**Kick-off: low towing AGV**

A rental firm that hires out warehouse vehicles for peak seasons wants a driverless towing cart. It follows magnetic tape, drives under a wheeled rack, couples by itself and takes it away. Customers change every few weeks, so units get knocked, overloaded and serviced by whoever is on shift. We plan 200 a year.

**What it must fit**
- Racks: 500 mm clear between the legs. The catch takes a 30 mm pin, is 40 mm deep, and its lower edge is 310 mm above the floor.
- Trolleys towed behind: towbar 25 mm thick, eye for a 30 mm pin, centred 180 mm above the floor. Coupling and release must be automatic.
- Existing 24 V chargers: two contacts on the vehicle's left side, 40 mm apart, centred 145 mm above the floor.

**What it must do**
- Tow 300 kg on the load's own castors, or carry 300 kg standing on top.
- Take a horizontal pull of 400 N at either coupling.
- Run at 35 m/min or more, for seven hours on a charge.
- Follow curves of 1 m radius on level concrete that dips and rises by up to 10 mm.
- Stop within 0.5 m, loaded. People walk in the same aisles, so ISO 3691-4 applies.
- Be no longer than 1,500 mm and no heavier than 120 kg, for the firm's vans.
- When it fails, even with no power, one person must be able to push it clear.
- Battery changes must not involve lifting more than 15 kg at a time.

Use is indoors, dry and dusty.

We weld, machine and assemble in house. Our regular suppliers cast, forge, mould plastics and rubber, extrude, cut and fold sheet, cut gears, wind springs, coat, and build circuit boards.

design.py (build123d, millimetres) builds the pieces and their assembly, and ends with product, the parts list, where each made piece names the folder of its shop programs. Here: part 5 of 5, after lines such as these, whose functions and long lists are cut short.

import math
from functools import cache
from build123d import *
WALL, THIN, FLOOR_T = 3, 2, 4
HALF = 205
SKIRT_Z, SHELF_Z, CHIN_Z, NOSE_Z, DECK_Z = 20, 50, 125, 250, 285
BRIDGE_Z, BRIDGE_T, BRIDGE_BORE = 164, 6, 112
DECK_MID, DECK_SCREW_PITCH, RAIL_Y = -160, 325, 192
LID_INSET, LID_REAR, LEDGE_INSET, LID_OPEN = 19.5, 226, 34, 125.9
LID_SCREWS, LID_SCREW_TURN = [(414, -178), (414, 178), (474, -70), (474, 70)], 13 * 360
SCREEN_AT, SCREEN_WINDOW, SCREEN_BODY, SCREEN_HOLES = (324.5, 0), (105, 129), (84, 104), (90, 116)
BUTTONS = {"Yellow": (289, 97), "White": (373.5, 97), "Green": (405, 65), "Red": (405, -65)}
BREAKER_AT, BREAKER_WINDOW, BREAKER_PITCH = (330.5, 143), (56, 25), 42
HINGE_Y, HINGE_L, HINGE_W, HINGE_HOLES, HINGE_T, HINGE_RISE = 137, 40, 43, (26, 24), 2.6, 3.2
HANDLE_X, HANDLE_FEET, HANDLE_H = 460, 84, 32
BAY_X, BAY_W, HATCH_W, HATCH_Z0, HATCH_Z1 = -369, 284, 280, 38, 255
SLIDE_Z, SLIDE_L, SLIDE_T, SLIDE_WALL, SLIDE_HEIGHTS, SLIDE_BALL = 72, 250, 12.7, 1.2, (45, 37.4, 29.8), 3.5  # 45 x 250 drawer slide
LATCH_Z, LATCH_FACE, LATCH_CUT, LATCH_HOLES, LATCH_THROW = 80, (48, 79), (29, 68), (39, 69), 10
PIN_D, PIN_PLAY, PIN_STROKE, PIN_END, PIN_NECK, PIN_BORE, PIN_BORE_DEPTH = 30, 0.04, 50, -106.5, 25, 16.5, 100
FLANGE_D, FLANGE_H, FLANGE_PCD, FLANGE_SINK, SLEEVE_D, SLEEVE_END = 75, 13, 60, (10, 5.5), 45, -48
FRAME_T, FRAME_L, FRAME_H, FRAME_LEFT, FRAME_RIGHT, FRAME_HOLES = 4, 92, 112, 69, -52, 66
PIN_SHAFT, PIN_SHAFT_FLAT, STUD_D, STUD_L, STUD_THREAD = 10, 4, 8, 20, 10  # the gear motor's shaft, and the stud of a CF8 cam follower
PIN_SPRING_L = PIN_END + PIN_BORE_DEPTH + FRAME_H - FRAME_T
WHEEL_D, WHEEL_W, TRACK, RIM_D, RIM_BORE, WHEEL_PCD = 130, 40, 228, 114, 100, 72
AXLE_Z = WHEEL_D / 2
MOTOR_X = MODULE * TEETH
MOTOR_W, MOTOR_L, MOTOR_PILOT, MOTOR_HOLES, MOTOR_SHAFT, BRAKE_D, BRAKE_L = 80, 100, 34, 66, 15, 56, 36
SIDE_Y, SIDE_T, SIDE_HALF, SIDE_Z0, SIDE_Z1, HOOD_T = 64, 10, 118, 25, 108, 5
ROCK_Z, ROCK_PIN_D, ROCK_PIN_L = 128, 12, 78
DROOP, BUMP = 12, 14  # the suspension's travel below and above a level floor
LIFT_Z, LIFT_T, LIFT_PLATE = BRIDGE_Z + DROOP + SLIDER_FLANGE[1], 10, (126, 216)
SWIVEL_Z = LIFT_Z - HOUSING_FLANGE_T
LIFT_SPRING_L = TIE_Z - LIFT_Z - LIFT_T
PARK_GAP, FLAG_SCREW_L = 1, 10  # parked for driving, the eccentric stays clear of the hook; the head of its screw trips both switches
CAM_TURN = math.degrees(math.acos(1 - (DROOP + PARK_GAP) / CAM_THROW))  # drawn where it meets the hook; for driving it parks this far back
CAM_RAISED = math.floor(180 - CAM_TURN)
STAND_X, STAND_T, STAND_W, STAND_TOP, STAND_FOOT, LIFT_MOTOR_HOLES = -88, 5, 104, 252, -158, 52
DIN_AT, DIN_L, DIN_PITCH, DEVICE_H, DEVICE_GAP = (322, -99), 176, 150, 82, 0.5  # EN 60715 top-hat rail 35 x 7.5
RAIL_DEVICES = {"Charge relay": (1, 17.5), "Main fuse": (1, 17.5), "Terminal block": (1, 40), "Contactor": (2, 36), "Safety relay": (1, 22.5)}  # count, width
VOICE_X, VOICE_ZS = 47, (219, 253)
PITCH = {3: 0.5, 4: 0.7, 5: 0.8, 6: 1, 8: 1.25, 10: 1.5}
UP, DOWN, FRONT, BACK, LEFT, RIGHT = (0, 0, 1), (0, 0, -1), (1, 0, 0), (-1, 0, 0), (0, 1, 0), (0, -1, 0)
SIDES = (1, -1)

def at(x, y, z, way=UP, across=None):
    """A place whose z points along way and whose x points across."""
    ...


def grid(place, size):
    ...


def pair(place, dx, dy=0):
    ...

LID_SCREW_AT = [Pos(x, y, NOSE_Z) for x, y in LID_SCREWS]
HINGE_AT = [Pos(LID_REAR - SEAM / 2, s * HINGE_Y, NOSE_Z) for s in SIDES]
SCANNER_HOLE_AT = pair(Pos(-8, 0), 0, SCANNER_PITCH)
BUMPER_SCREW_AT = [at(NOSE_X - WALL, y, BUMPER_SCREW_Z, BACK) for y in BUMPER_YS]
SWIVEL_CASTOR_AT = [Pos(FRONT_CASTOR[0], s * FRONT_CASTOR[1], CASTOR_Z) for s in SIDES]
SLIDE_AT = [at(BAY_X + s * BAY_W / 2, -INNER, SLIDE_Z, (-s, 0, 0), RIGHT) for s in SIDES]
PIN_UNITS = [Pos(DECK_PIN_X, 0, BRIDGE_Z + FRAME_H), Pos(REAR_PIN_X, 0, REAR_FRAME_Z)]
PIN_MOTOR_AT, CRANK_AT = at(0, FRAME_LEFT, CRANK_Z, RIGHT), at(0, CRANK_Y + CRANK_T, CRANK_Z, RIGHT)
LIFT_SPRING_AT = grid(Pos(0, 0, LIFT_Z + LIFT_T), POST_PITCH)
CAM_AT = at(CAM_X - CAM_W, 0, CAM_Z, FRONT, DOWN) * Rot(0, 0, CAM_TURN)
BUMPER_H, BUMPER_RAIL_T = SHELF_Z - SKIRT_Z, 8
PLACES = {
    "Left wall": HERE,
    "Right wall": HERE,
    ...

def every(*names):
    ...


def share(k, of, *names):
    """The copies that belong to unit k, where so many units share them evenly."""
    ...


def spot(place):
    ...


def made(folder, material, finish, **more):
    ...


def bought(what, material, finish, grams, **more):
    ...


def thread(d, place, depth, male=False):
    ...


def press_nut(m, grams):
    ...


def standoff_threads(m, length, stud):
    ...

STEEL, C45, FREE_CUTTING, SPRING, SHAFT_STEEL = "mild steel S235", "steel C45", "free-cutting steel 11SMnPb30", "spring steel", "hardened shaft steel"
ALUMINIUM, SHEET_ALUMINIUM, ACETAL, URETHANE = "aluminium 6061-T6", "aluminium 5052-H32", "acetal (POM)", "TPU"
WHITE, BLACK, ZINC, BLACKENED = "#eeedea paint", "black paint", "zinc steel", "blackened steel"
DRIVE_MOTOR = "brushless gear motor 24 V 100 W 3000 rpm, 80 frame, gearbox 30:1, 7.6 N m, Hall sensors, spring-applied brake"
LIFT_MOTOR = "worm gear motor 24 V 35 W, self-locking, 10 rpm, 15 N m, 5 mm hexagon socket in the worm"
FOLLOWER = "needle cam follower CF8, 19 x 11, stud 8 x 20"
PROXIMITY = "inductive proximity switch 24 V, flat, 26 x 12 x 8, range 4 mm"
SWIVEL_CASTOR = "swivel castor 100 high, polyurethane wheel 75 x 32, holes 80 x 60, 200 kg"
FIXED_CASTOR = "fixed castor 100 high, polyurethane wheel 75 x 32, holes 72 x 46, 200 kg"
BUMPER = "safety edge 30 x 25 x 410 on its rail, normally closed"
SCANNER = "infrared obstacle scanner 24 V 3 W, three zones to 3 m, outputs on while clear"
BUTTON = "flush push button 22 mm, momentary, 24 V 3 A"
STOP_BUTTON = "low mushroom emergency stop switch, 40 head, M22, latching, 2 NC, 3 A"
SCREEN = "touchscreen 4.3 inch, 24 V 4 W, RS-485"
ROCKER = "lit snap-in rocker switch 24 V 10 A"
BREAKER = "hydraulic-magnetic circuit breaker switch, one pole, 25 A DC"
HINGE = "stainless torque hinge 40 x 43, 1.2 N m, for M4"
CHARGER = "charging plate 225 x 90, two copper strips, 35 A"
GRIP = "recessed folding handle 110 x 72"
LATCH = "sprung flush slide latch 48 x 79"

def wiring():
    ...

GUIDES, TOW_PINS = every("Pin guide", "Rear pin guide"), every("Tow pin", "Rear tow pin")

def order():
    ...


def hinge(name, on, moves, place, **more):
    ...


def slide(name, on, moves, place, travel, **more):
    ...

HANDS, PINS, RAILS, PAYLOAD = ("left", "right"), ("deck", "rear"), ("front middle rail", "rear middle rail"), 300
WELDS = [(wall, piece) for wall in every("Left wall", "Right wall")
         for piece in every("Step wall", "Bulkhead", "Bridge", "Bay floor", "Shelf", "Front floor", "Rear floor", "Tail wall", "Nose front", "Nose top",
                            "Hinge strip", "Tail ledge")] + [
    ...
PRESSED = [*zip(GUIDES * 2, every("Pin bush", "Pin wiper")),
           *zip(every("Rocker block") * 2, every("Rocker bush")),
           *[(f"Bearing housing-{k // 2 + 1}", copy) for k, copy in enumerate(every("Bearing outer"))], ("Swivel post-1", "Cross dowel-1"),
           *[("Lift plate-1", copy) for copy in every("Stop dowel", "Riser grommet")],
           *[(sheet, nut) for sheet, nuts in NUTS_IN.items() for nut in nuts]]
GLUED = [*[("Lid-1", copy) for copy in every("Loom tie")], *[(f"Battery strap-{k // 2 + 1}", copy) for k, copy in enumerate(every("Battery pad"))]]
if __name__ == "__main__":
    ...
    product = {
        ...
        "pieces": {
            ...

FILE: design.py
            "Follower stud": bought(FOLLOWER, "steel", "steel", 14, threads=[thread(8, Pos(0, 0, STUD_THREAD - STUD_L), STUD_THREAD, True)]),
            "Follower roller": bought(FOLLOWER, "steel", "steel", 16),
            "Follower nut": {"bought": "ISO4032 M8"},
            "Crank screw": {"bought": "ISO4026 M5x6", "finish": BLACKENED},
            "Flange screw": {"bought": "ISO4762 M5x16", "finish": BLACKENED},
            "Flange nut": press_nut(5, 1.3),
            "Frame screw": {"bought": "ISO4762 M5x12", "finish": BLACKENED},
            "Frame shim": bought("shim ring DIN 988, 5 x 10, 1 thick as drawn", "steel", "steel", 0.5),
            "Frame nut": press_nut(5, 1.3),
            "Pin motor screw": {"bought": "ISO7380 M4x8"},
            "Rod screw": {"bought": "ISO10642 M4x12"},
            "Pin switch": bought(PROXIMITY, "pa6", "black plastic", 8),
            "Pin switch screw": {"bought": "ISO7380 M3x12", "finish": BLACKENED},
            "Base screw": {"bought": "ISO7380 M5x16"},
            "Base nut": press_nut(5, 1.3),
            "Tail guard screw": {"bought": "ISO7380 M5x12"},
            "Hanger screw": {"bought": "ISO4762 M6x16", "finish": BLACKENED},
            "Hanger nut": press_nut(6, 2.4),
            "Hitch washer": {"bought": "ISO7089 M8", "finish": BLACKENED},
            "Hitch screw": {"bought": "ISO7380 M8x20", "finish": BLACKENED},
            "Side plate": made("side_plate", ALUMINIUM, "aluminium"),
            "Hood": made("hood", STEEL, BLACK),
            "Gear guard": made("gear_guard", STEEL, BLACK),
            "Cable fence": made("cable_fence", STEEL, BLACK),
            "Bearing housing": made("bearing_housing", ALUMINIUM, "black anodised aluminium"),
            "Bearing spacer": made("bearing_spacer", FREE_CUTTING, BLACKENED),
            "Bearing inner": {"bought": "BEARING 6204"},
            "Bearing outer": {"bought": "BEARING 6204"},
            "Housing circlip": bought("bore circlip DIN 472 47 x 1.75", "spring steel", BLACKENED, 7, flexible=True),
            "Housing screw": {"bought": "ISO7380 M5x16"},
            "End washer": made("end_washer", FREE_CUTTING, BLACKENED),
            "Lock washer": bought("wedge-lock washer M8, DIN 25201", "steel", BLACKENED, 2),
            "Axle screw": {"bought": "ISO7380 M8x20"},
            "Axle": made("axle", C45, BLACKENED),
            "Axle gear": made("axle_gear", C45, BLACKENED),
            "Motor gear": made("motor_gear", C45, BLACKENED),
            "Wheel hub": made("wheel_hub", ALUMINIUM, "aluminium"),
            "Wheel rim": made("wheel_rim", ALUMINIUM, "black anodised aluminium"),
            "Tread": made("tread", URETHANE, "#d2691e plastic"),
            "Wheel screw": {"bought": "ISO7380 M6x16"},
            "Axle key": bought("parallel key DIN 6885 A 6 x 6 x 45", "steel", "steel", 12),
            "Drive motor": bought(DRIVE_MOTOR, "aluminium", "#30343a paint", 2100,
                                  threads=[thread(6, p, 14) for p in grid(Location(), (MOTOR_HOLES, MOTOR_HOLES))]),
            "Drive shaft": bought(DRIVE_MOTOR, "steel", "steel", 90),
            "Motor key": bought("parallel key DIN 6885 A 5 x 5 x 20", "steel", "steel", 4),
            "Gear screw": {"bought": "ISO4026 M4x5"},
            "Motor screw": {"bought": "ISO7380 M6x20"},
            "Hood screw": {"bought": "ISO7380 M5x16"},
            "Guard screw": {"bought": "ISO7380 M5x16"},
            "Cable clip": bought("nylon twin cable clamp, cord grip for cables of 7 and 5 mm", "pa6", "black plastic", 2),
            "Clip screw": {"bought": "ISO7380 M4x8"},
            "Tape bracket": made("tape_bracket", SHEET_ALUMINIUM, "aluminium"),
            "Tape bracket screw": {"bought": "ISO7380 M5x8"},
            "Tape sensor": bought("magnetic tape sensor, 16 Hall points at 10 mm, 24 V, RS-485 with terminator", "aluminium", "black paint", 180),
            "Tape screw": {"bought": "ISO4762 M4x25"},
            "Tape nut": {"bought": "ISO10511 M4"},
            "Rocker block": made("rocker_block", ALUMINIUM, "aluminium"),
            "Rocker bush": bought("flanged sintered bronze bush 12 x 18 x 20", "bronze", "bronze", 24),
            "Block screw": {"bought": "ISO4762 M5x35"},
            "Rocker pin": made("rocker_pin", C45, BLACKENED),
            "Rocker screw": {"bought": "ISO4026 M6x6"},
            "Swivel post": made("swivel_post", C45, BLACKENED),
            "Cross dowel": bought("hardened dowel pin 10 m6 x 60, ISO 8734", "hardened steel", "steel", 37),
            "Stop dowel": bought("hardened dowel pin 10 m6 x 30, ISO 8734", "hardened steel", "steel", 18.5),
            "Magnet bolt": bought("magnet bolt M8 x 20 for an angle sensor", "stainless steel", "steel", 15, threads=[thread(8, Location(), 20, True)]),
            "Angle sensor": bought("contactless angle sensor 30 mm, 5 V, analogue", "aluminium", "black paint", 25,
                                   threads=[thread(3, p, 8) for p in pair(Location(), 0, 22)]),
            "Angle screw": {"bought": "ISO7380 M3x8"},
            "Sensor arm": made("sensor_arm", STEEL, ZINC),
            "Arm screw": {"bought": "ISO7380 M4x10"},
            "Lift plate": made("lift_plate", ALUMINIUM, "aluminium"),
            "Riser grommet": bought("split strain-relief grommet for a 20 hole, cables of 7 and 5 mm", "rubber", "black rubber", 4),
            "Ball bush": bought("flanged linear ball bush LMF20LUU, 20 x 32 x 80", "steel", "steel", 260),
            "Bush screw": {"bought": "ISO4762 M5x12"},
            "Guide post": made("guide_post", SHAFT_STEEL, "steel"),
            "Tie plate": made("tie_plate", STEEL, ZINC),
            "Foot washer": {"bought": "ISO7089 M8"},
            "Foot screw": {"bought": "ISO7380 M8x20"},
            "Post screw": {"bought": "ISO7380 M8x35"},
            "Lift spring": made("lift_spring", SPRING, "steel"),
            "Lift hook": made("lift_hook", STEEL, ZINC),
            "Hook screw": {"bought": "ISO4762 M6x16"},
            "Eccentric": made("eccentric", C45, BLACKENED),
            "Motor stand": made("motor_stand", STEEL, ZINC),
            "Stand screw": {"bought": "ISO7380 M5x12"},
            "Lift motor": bought(LIFT_MOTOR, "aluminium", "#8d939a paint", 1250,
                                 threads=[thread(5, p, 12) for p in grid(Location(), (LIFT_MOTOR_HOLES, LIFT_MOTOR_HOLES))]),
            "Lift shaft": bought(LIFT_MOTOR, "steel", "steel", 85),
            "Lift key": bought("parallel key DIN 6885 A 4 x 4 x 18", "steel", "steel", 2),
            "Eccentric screw": {"bought": f"ISO4762 M4x{FLAG_SCREW_L}"},
            "Lift motor screw": {"bought": "ISO7380 M5x12"},
            "Lift switch": bought(PROXIMITY, "pa6", "black plastic", 8),
            "Lift switch screw": {"bought": "ISO7380 M3x12"},
            "Castor plate": bought(SWIVEL_CASTOR, "zinc steel", ZINC, 340),
            "Castor fork": bought(SWIVEL_CASTOR, "zinc steel", ZINC, 240),
            "Front wheel": bought(SWIVEL_CASTOR, "TPU", "black rubber", 160),
            "Castor bracket": bought(FIXED_CASTOR, "zinc steel", ZINC, 360),
            "Rear wheel": bought(FIXED_CASTOR, "TPU", "black rubber", 160),
            "Castor screw": {"bought": "ISO7380 M8x16"},
            "Castor nut": press_nut(8, 5.2),
            "Bumper rail": bought(BUMPER, "aluminium", "black paint", 140, threads=[thread(5, p * Pos(0, 0, -WALL), BUMPER_RAIL_T) for p in BUMPER_SCREW_AT]),
            "Bumper": bought(BUMPER, "rubber", "black rubber", 190),
            "Bumper screw": {"bought": "ISO7380 M5x10"},
            "Scanner": bought(SCANNER, "pc", "black plastic", 110, threads=[thread(4, p, 8) for p in SCANNER_HOLE_AT]),
            "Scanner window": bought(SCANNER, "pc", "#2fb5b5 plastic", 20),
            "Scanner screw": {"bought": "ISO7380 M4x8"},
            "Lamp": bought("LED signal lamp 54 mm, amber, green and red, 24 V 1.5 W, M22 stem", "pc", "#ffc400 plastic", 30,
                           threads=[thread(22, Location(), 22, True)]),
            "Panel nut": bought("panel nut M22 x 1.5", "pa6", "black plastic", 4, threads=[thread(22, Pos(0, 0, 5), 5)]),
            "Button": bought(BUTTON, "stainless steel", "#55585c paint", 35, threads=[thread(22, Location(), 24, True)]),
            "Yellow cap": bought(BUTTON, "pc", "#e6ae12 plastic", 3),
            "White cap": bought(BUTTON, "pc", "#e9e9e6 plastic", 3),
            "Green cap": bought(BUTTON, "pc", "#178a72 plastic", 3),
            "Red cap": bought(BUTTON, "pc", "#b81622 plastic", 3),
            "Stop button": bought(STOP_BUTTON, "pa6", "black plastic", 42, threads=[thread(22, Location(), 24, True)]),
            "Stop head": bought(STOP_BUTTON, "pa6", "#e8141e plastic", 14),
            "Screen": bought(SCREEN, "abs", "black plastic", 230, threads=[thread(3, p, 5) for p in grid(at(0, 0, 0, DOWN), SCREEN_HOLES)]),
            "Screen glass": bought(SCREEN, "glass", "#1b2735 plastic", 10),
            "Screen screw": {"bought": "ISO7380 M3x6"},
            "Rocker switch": bought(ROCKER, "pa6", "black plastic", 16),
            "Rocker key": bought(ROCKER, "pc", "#1fa32b plastic", 2),
            "Breaker": bought(BREAKER, "pa6", "#d8d8d4 plastic", 65, threads=[thread(3, p, 8) for p in pair(Pos(0, 0, -THIN), BREAKER_PITCH)]),
            "Breaker toggle": bought(BREAKER, "pa6", "#1c3fa8 plastic", 2),
            "Breaker screw": {"bought": "ISO7380 M3x8"},
            "Hinge leaf": bought(HINGE, "stainless steel", "#6f6a64 paint", 20),
            "Lid leaf": bought(HINGE, "stainless steel", "#6f6a64 paint", 17),
            "Hinge screw": {"bought": "ISO10642 M4x8", "finish": BLACKENED},
            "Hinge nut": press_nut(4, 0.9),
            "Lid nut": press_nut(4, 0.9),
            "Loom tie": bought("self-adhesive tie mount 20 x 20 with its cable tie", "pa6", "black plastic", 2),
            "Handle": bought("bow handle, chromed zinc, 84 centres", "zinc", "chrome", 70,
                             threads=[thread(4, p, 7.5) for p in pair(at(0, 0, 0, DOWN), 0, HANDLE_FEET)]),
            "Handle screw": {"bought": "ISO7380 M4x8"},
            "Guard standoff": bought("hexagon standoff M4 x 8, male and female", "brass", "nickel", 3, threads=standoff_threads(4, 8, 6)),
            "Panel screw": {"bought": "ISO7380 M4x6"},
            "Electrical plate": made("electrical_plate", SHEET_ALUMINIUM, "aluminium"),
            "Plate standoff": bought("hexagon standoff M4 x 12, male and female", "brass", "nickel", 4, threads=standoff_threads(4, 12, 6)),
            "Plate screw": {"bought": "ISO7380 M4x8"},
            "Board standoff": bought("hexagon standoff M3 x 10, male and female", "brass", "nickel", 2, threads=standoff_threads(3, 10, 6)),
            "Board nut": press_nut(3, 0.5),
            "Control board": made("control_board", "FR4", "green"),
            "Board screw": {"bought": "ISO7380 M3x6"},
            "Driver": bought("brushless motor driver 24 V, 10 A, 20 A peak, soft start, enable input, separately fed brake output, Hall inputs, RS-485",
                             "aluminium", "#24272b paint", 220),
            "Driver screw": {"bought": "ISO7380 M4x8"},
            "Reader standoff": bought("hexagon standoff M4 x 40, male and female", "brass", "nickel", 13, threads=standoff_threads(4, 40, 6)),
            "Reader": bought("RFID reader 24 V, RS-485", "abs", "#1f6fd0 plastic", 150),
            "Reader screw": {"bought": "ISO7380 M4x30"},
            "DIN rail": bought(f"top-hat rail EN 60715, 35 x 7.5 x {DIN_L}", "zinc steel", ZINC, 60),
            "Rail screw": {"bought": "ISO7380 M4x8"},
            "Rail nut": press_nut(4, 0.9),
            "Main fuse": bought("rail fuse holder with 10 x 38 fuse, 32 A DC", "pa6", "#e4e4e0 plastic", 70),
            "Terminal block": bought("rail distribution block, 2 poles, 63 A, with a 7.5 A blade fuse and terminals for the control rail", "pa6",
                                     "#8a8f94 plastic", 110),
            "Contactor": bought("rail contactor, two poles and a mirror contact, 24 V DC coil, 40 A DC", "pa6", "#3b3f44 plastic", 260),
            "Safety relay": bought("safety relay 24 V, two latching inputs with manual reset, one that resets itself, feedback loop, 4 contacts 6 A", "pa6",
                                   "#e7c512 plastic", 160),
            "Charge relay": bought("rail relay 24 V coil, 16 A DC, with a 15 A fuse", "pa6", "#2d66b3 plastic", 90),
            "Wall clamp": bought("nylon cable clamp 12 mm on a foot, M3 insert", "pa6", "black plastic", 4, threads=[thread(3, at(0, 0, 0, DOWN), 6)]),
            "Clamp screw": {"bought": "ISO10642 M3x8", "finish": BLACKENED},
            "Junction box": bought("sensor and actuator junction box, 14 M8 sockets, 24 V 4 A", "pa6", "#e07a1a plastic", 130),
            "Box screw": {"bought": "ISO7380 M4x8"},
            "Voice module": bought("voice and music module with speaker, 24 V 5 W, RS-485", "abs", "black plastic", 110,
                                   threads=[thread(3, p, 8) for p in pair(at(0, 0, 0, DOWN), 0, VOICE_ZS[1] - VOICE_ZS[0])]),
            "Voice screw": {"bought": "ISO10642 M3x8", "finish": BLACKENED},
            "Charging plate": bought(CHARGER, "hdpe", "#12a03a plastic", 260),
            "Contact strip": bought(CHARGER, "copper", "copper", 90),
            "Charger screw": {"bought": "ISO4762 M5x20", "finish": BLACKENED},
            "Charger nut": press_nut(5, 1.3),
            "Charge link": bought("infrared transceiver for the charger, 24 V", "abs", "#d9d6c4 plastic", 30),
            "Link screw": {"bought": "ISO7380 M4x16", "finish": BLACKENED},
            "Link nut": press_nut(4, 0.9),
            "Battery": bought("sealed lead-acid battery 12 V 38 Ah, 197 x 165 x 170", "abs", "#1d1e20 plastic", 12000),
            "Battery pad": bought("self-adhesive EPDM foam pad 30 x 30 x 6", "foam", "black rubber", 1),
            "Strap screw": {"bought": "ISO7380 M4x8"},
            "Strap nut": press_nut(4, 0.9),
            "Bay nut": press_nut(4, 0.9),
            "Battery fuse": bought("covered fuse holder with a bolt-down MIDI fuse, 40 A, 32 V DC", "pa6", "black plastic", 45),
            "Fuse screw": {"bought": "ISO7380 M3x8"},
            "Fuse nut": press_nut(3, 0.5),
            "Drawer plug": bought("blind-mating battery plug, 2 floating shrouded poles, 50 A", "pa6", "#b02020 plastic", 45),
            "Plug screw": {"bought": "ISO7380 M3x6"},
            "Drawer socket": bought("blind-mating battery socket with foot, 2 poles, 50 A", "pa6", "#b02020 plastic", 90),
            "Socket screw": {"bought": "ISO7380 M4x12"},
            "Grip": bought(GRIP, "steel", "#26262a paint", 120),
            "Grip bail": bought(GRIP, "steel", "#70778a paint", 45),
            "Grip screw": {"bought": "ISO10642 M4x10"},
            "Grip nut": press_nut(4, 0.9),
            "Latch": bought(LATCH, "stainless steel", "#c9bba6 paint", 90),
            "Latch bolt": bought(LATCH, "stainless steel", "#6b5a4c paint", 40),
            "Latch screw": {"bought": "ISO10642 M3x6"},
            "Step grommet": bought("rubber grommet for a 30 hole in 3 mm sheet", "rubber", "black rubber", 4),
            "Bay grommet": bought("rubber grommet for a 30 hole in 2 mm sheet", "rubber", "black rubber", 4),
            "Floor grommet": bought("rubber grommet for a 30 hole in 4 mm sheet", "rubber", "black rubber", 4),
            "Tail grommet": bought("rubber grommet for a 12 hole in 3 mm sheet", "rubber", "black rubber", 1),
        },
        "bodies": {
            "frame": ["Left wall-1"],
            "lift": every("Lift plate", "Ball bush", "Bush screw", "Stop dowel", "Lift hook", "Hook screw", "Sensor arm", "Arm screw", "Angle sensor",
                          "Angle screw", "Riser grommet") + share(2, 3, "Bearing housing", "Bearing outer", "Housing circlip", "Housing screw"),
            "post": every("Swivel post", "Cross dowel", "Rocker pin", "Rocker screw", "Magnet bolt") + ["End washer-3", "Lock washer-5"]
            + share(2, 3, "Bearing inner", "Bearing spacer"),
            "carrier": every("Hood", "Side plate", "Hood screw", "Cable clip", "Clip screw", "Gear guard", "Cable fence", "Guard screw", "Drive motor",
                             "Motor screw", "Rocker block", "Rocker bush", "Block screw", "Tape bracket", "Tape bracket screw", "Tape sensor",
                             "Tape screw", "Tape nut")
            + [copy for k in (0, 1) for copy in share(k, 3, "Bearing housing", "Bearing outer", "Housing circlip", "Housing screw")],
            **{f"{hand} wheel": share(k, 2, "Axle", "Axle key", "Axle gear", "Axle screw", "Wheel hub", "Wheel rim", "Tread", "Wheel screw") + share(k, 3,
                "Bearing inner", "Bearing spacer") + [f"End washer-{k + 1}", f"End washer-{k + 4}", f"Lock washer-{2 * k + 1}", f"Lock washer-{2 * k + 2}"]
               for k, hand in enumerate(HANDS)},
            **{f"{hand} motor shaft": share(k, 2, "Drive shaft", "Motor key", "Motor gear", "Gear screw") for k, hand in enumerate(HANDS)},
            "eccentric": every("Eccentric", "Lift shaft", "Lift key", "Eccentric screw"),
            **{f"{end} pin": [TOW_PINS[k], *share(k, 2, "Pin lifter", "Pin shim", "Pin circlip")] for k, end in enumerate(PINS)},
            **{f"{end} crank": share(k, 2, "Crank", "Pin motor shaft", "Crank screw", "Follower stud", "Follower roller", "Follower nut")
               for k, end in enumerate(PINS)},
            **{f"{hand} castor fork": [f"Castor fork-{k + 1}"] for k, hand in enumerate(HANDS)},
            **{f"{hand} {end} castor": [f"{end.title()} wheel-{k + 1}"] for end in ("front", "rear") for k, hand in enumerate(HANDS)},
            **{rail: share(k, 2, "Slide middle", "Slide catch") for k, rail in enumerate(RAILS)},
            "drawer": every("Battery tray", "Hatch", "Hatch foot", "Battery stop", "Battery", "Battery strap", "Battery pad", "Strap screw", "Strap nut", "Battery fuse",
                            "Fuse screw", "Fuse nut", "Drawer plug", "Plug screw", "Grip", "Grip bail", "Grip screw", "Grip nut", "Latch", "Latch screw",
                            "Slide inner") + share(1, 2, "Slide screw", "Slide nut"),
            "bolt": ["Latch bolt-1"],
            "lid": every("Lid", "Lid nut", "Lid leaf", "Loom tie", "Screen", "Screen glass", "Screen screw", "Rocker switch", "Rocker key", "Breaker",
                         "Breaker toggle", "Breaker screw", "Button", *[f"{colour} cap" for colour in BUTTONS],
                         "Stop button", "Stop head", "Handle", "Handle screw", "Guard standoff", "Panel guard", "Panel screw") + every("Panel nut")[2:]
                         + share(1, 2, "Hinge screw"),
            **{copy.lower(): [copy] for copy in every("Lid screw")},
        },
        # The welds are MIG stitches and fillets, ground flush outside; the lintel's, and the side rail's above it, are continuous.
        # Press nuts go in before welding and coating.
        # Screws without a lock washer or lock nut, the set screws too, get medium thread-locker.
        "joins": [[a, b, "weld"] for a, b in WELDS] + [[a, b, "press"] for a, b in PRESSED]
        + [[*pair_of, "overmould"] for pair_of in zip(every("Tread"), every("Wheel rim"))]
        + [[a, b, "glue"] for a, b in GLUED] + [[copy, "Battery tray-1", "rests"] for copy in every("Battery")] + [["Rocker switch-1", "Lid-1", "snap"]]
        + [[copy, "DIN rail-1", "snap"] for copy in every(*RAIL_DEVICES)]
        + [["Deck-1", copy, "rests"] for copy in ("Cross rail-1", "Cross rail-3", "Bulkhead-1")],
        "joints": [
            hinge("lift eccentric", "frame", "eccentric", CAM_AT, range=[-CAM_TURN, 180 - CAM_TURN]),
            slide("drive lift", "frame", "lift", Pos(0, 0, LIFT_Z), [-DROOP, BUMP]),
            hinge("swivel", "lift", "post", Pos(0, 0, SWIVEL_Z), range=[-90, 90]),
            hinge("rocker", "post", "carrier", at(0, 0, ROCK_Z, FRONT), range=[-4, 4], after={"lift eccentric": CAM_RAISED}),
            *[hinge(f"{hand} wheel", "carrier", f"{hand} wheel", at(0, s * TRACK / 2, AXLE_Z, LEFT)) for s, hand in zip(SIDES, HANDS)],
            *[hinge(f"{hand} motor", "carrier", f"{hand} motor shaft", at(s * MOTOR_X, s * SIDE_Y, AXLE_Z, LEFT)) for s, hand in zip(SIDES, HANDS)],
            *[hinge(f"{end} crank", "frame", f"{end} crank", unit * CRANK_AT, range=[0, 180]) for unit, end in zip(PIN_UNITS, PINS)],
            *[slide(f"{end} pin", "frame", f"{end} pin", unit, [-1.5, PIN_STROKE]) for unit, end in zip(PIN_UNITS, PINS)],
            *[hinge(f"{hand} castor swivel", "frame", f"{hand} castor fork", place) for place, hand in zip(SWIVEL_CASTOR_AT, HANDS)],
            *[hinge(f"{hand} front castor", f"{hand} castor fork", f"{hand} front castor", place) for place, hand in zip(PLACES["Front wheel"], HANDS)],
            *[hinge(f"{hand} rear castor", "frame", f"{hand} rear castor", place) for place, hand in zip(PLACES["Rear wheel"], HANDS)],
            # The drawer stays on its slides, and the 12 kg batteries are lifted out one by one; the inner one is first drawn into the outer one's place.
            *[slide(rail, "frame", rail, at(*place.position, RIGHT), [0, SLIDE_L / 2], after={"latch": LATCH_THROW, **dict.fromkeys(RAILS[:k], SLIDE_L / 2)})
              for k, (rail, place) in enumerate(zip(RAILS, SLIDE_AT))],
            slide("drawer", RAILS[0], "drawer", at(BAY_X, -HALF, SLIDE_Z, RIGHT), [0, SLIDE_L / 2],
                  after={"latch": LATCH_THROW, **dict.fromkeys(RAILS, SLIDE_L / 2)}),
            slide("latch", "drawer", "bolt", Pos(BAY_X, -198, LATCH_Z), [0, LATCH_THROW], holds_by="hand"),  # its own spring throws it
            *[{**hinge(copy.lower(), "frame", copy.lower(), place, range=[0, LID_SCREW_TURN], pitch=PITCH[3], comes_out=True), "type": "screw"}
              for copy, place in zip(every("Lid screw"), LID_SCREW_AT)],
            # The aluminium lid and its panel turn with 1.6 N m at most, so the hinges' 2.4 N m hold it where it is let go.
            hinge("lid", "frame", "lid", HINGE_AT[0] * at(0, 0, HINGE_RISE, RIGHT), range=[0, LID_OPEN],
                  after={copy.lower(): LID_SCREW_TURN for copy in every("Lid screw")}, holds_by=["Hinge leaf-1", "Lid leaf-1"]),
        ],
        "stops": [
            {"joint": "drive lift", "at": -DROOP, "between": ["Ball bush-1", "Bridge-1"]},
            {"joint": "drive lift", "at": BUMP, "between": ["Ball bush-1", "Tie plate-1"]},
            {"joint": "swivel", "at": -90, "between": ["Cross dowel-1", "Stop dowel-1"]},
            {"joint": "swivel", "at": 90, "between": ["Cross dowel-1", "Stop dowel-2"]},
            *[{"joint": "rocker", "at": 4 * s, "between": ["Swivel post-1", "Hood-1"]} for s in SIDES],
            *[{"joint": f"{end} pin", "at": PIN_STROKE, "between": [f"Pin lifter-{k + 1}", GUIDES[k]]} for k, end in enumerate(PINS)],
            *[{"joint": f"{end} pin", "at": -1.5, "between": [TOW_PINS[k], f"Pin base-{k + 1}"]} for k, end in enumerate(PINS)],
            {"joint": "lid", "at": 0, "between": ["Lid-1", "Lid ledge-1"]}, {"joint": "lid", "at": LID_OPEN, "between": ["Panel guard-1", "Step wall-1"]},
            *[{"joint": rail, "at": end, "between": share(k, 2, "Slide middle", "Slide outer")} for k, rail in enumerate(RAILS) for end in (0, SLIDE_L / 2)],
            *[{"joint": "drawer", "at": end, "between": ["Slide inner-1", stop]} for end, stop in ((0, "Slide middle-1"), (SLIDE_L / 2, "Slide catch-1"))],
            *[{"joint": "latch", "at": end, "between": ["Latch bolt-1", "Latch-1"]} for end in (0, LATCH_THROW)],
        ],
        "couples": [{"follows": f"{hand} motor", "drive": f"{hand} wheel", "ratio": -1, "between": [f"Motor gear-{k + 1}", f"Axle gear-{k + 1}"]}
                    for k, hand in enumerate(HANDS)],
        "followers": [{"joint": "drive lift", "between": ["Lift hook-1", "Eccentric-1"], "toward": -1},
                      *[{"joint": f"{end} pin", "between": [f"Pin lifter-{k + 1}", f"Follower roller-{k + 1}"], "toward": 1} for k, end in enumerate(PINS)]],
        "springs": [*[{"copy": f"Lift spring-{k + 1}", "from": ["lift", spot(place)], "to": ["frame", spot(place * Pos(0, 0, LIFT_SPRING_L))]}
                      for k, place in enumerate(LIFT_SPRING_AT)],
                    *[{"copy": f"Pin spring-{k + 1}", "from": ["frame", spot(place)], "to": [f"{PINS[k]} pin", spot(place * Pos(0, 0, PIN_SPRING_L))]}
                      for k, place in enumerate(PLACES["Pin spring"])]],
        "rolls": {"along": [1, 0, 0], "wheels": [[f"{hand} {what}", f"{piece}-{k + 1}"]
            for what, piece in (("wheel", "Tread"), ("front castor", "Front wheel"), ("rear castor", "Rear wheel")) for k, hand in enumerate(HANDS)]},
        "drives": [*[{"joint": f"{hand} wheel", "by": [f"Drive motor-{k + 1}", f"Drive shaft-{k + 1}"], "rated": 7.6, "peak": 15, "speed": 588, "brake": True}
                     for k, hand in enumerate(HANDS)],
                   *[{"joint": f"{end} crank", "by": [f"Pin motor-{k + 1}", f"Pin motor shaft-{k + 1}"], "rated": 5, "peak": 8, "speed": 90}
                     for k, end in enumerate(PINS)],
                   {"joint": "lift eccentric", "by": ["Lift motor-1", "Lift shaft-1"], "rated": 15, "peak": 20, "speed": 60,
                    "brake": True}],  # its self-locking worm is the brake
        "tools": [{"on": "Deck-1", "at": [DECK_MID, 0, DECK_Z], "payload_kg": PAYLOAD}],
        "carries": [{"on": ["Deck-1"], "newtons": round(PAYLOAD * 9.81)}],

        # 24 V main rail, on cores of 6 mm2: two 12 V 38 Ah batteries in series, 40 A fuse and connector in the drawer, 32 A fuse, 25 A panel breaker,
        #   terminal block.
        # 24 V traction rail, 20 A peak: terminal block, both contactors in series, then a red and a black core of 4 mm2 for each driver; the black ones
        #   return to the terminal block's minus. One 7 mm cable to each drive motor carries its phases, Hall sensors and brake. The contactors' second poles,
        #   in series too, feed the board's three bridges, for both pin motors (1.2 A, limited to 1.9) and the lift motor (2 A, limited to 2.7).
        # Stop circuit: the mushroom button, the bumper and the scanner's inner zone, 0.5 m ahead, are closed loops of the safety relay. It holds both
        #   contactors, watches their mirror contacts, and passes the drivers' enable and the brakes' own feed: it cuts all five motors and lets the
        #   brakes fall, whatever the board does. The white button resets it. While the yellow one is held it feeds the brakes alone, so that a stopped
        #   vehicle can be pushed back.
        #   With no power at all, a 5 mm key through the right wall winds the drive off the floor.
        # 24 V control rail, 6 A: the terminal block's fuse, the panel's rocker, the board, which makes 5 V, 0.5 A. It switches the lamps' three colours and the
        #   charge relay, and reads six proximity switches, the angle sensor, the scanner and three buttons. The trunk cable and junction box reach the rest.
        # RS-485, biased and terminated on the board: one line through both drivers to the tape sensor's terminator; at 38400 baud with slow edges, screen,
        #   RFID reader, voice module and the charger's infrared link hang on it as stubs. A driver that hears nothing for 0.1 s stops.
        # Charging, 24 V 10 A: copper strips, fused charge relay, main fuse; the strips are dead until the board grants it.
        "cables": wiring(),
        "order": order(),
        "show": [
            {"move": {"roll": 350}, "seconds": 1.2},
            {"move": {"deck crank": 180, "rear crank": 180}, "seconds": 1.2},
            {"move": {"roll": 700}, "seconds": 1.2},
            {"move": {"swivel": 60}, "seconds": 0.7},  # the wheels steer it, by running at different speeds
            {"move": {"swivel": 0, "deck crank": 0, "rear crank": 0}, "seconds": 1},
            {"move": {"lift eccentric": CAM_RAISED}, "seconds": 1.5},
        ],
        "spec": {"size": [1322, None, BRIDGE_Z + FRAME_H + FLANGE_H], "grams": 96000, "volts": 24, "watts": 90, "run_hours": 7,
                 "loads": [{"on": pin, "newtons": 400, "way": [-1, 0, 0], "at": spot(unit * Pos(0, 0, FLANGE_H))}
                           for pin, unit in zip(TOW_PINS, PIN_UNITS)]},  # the treads slip at this pull
    }
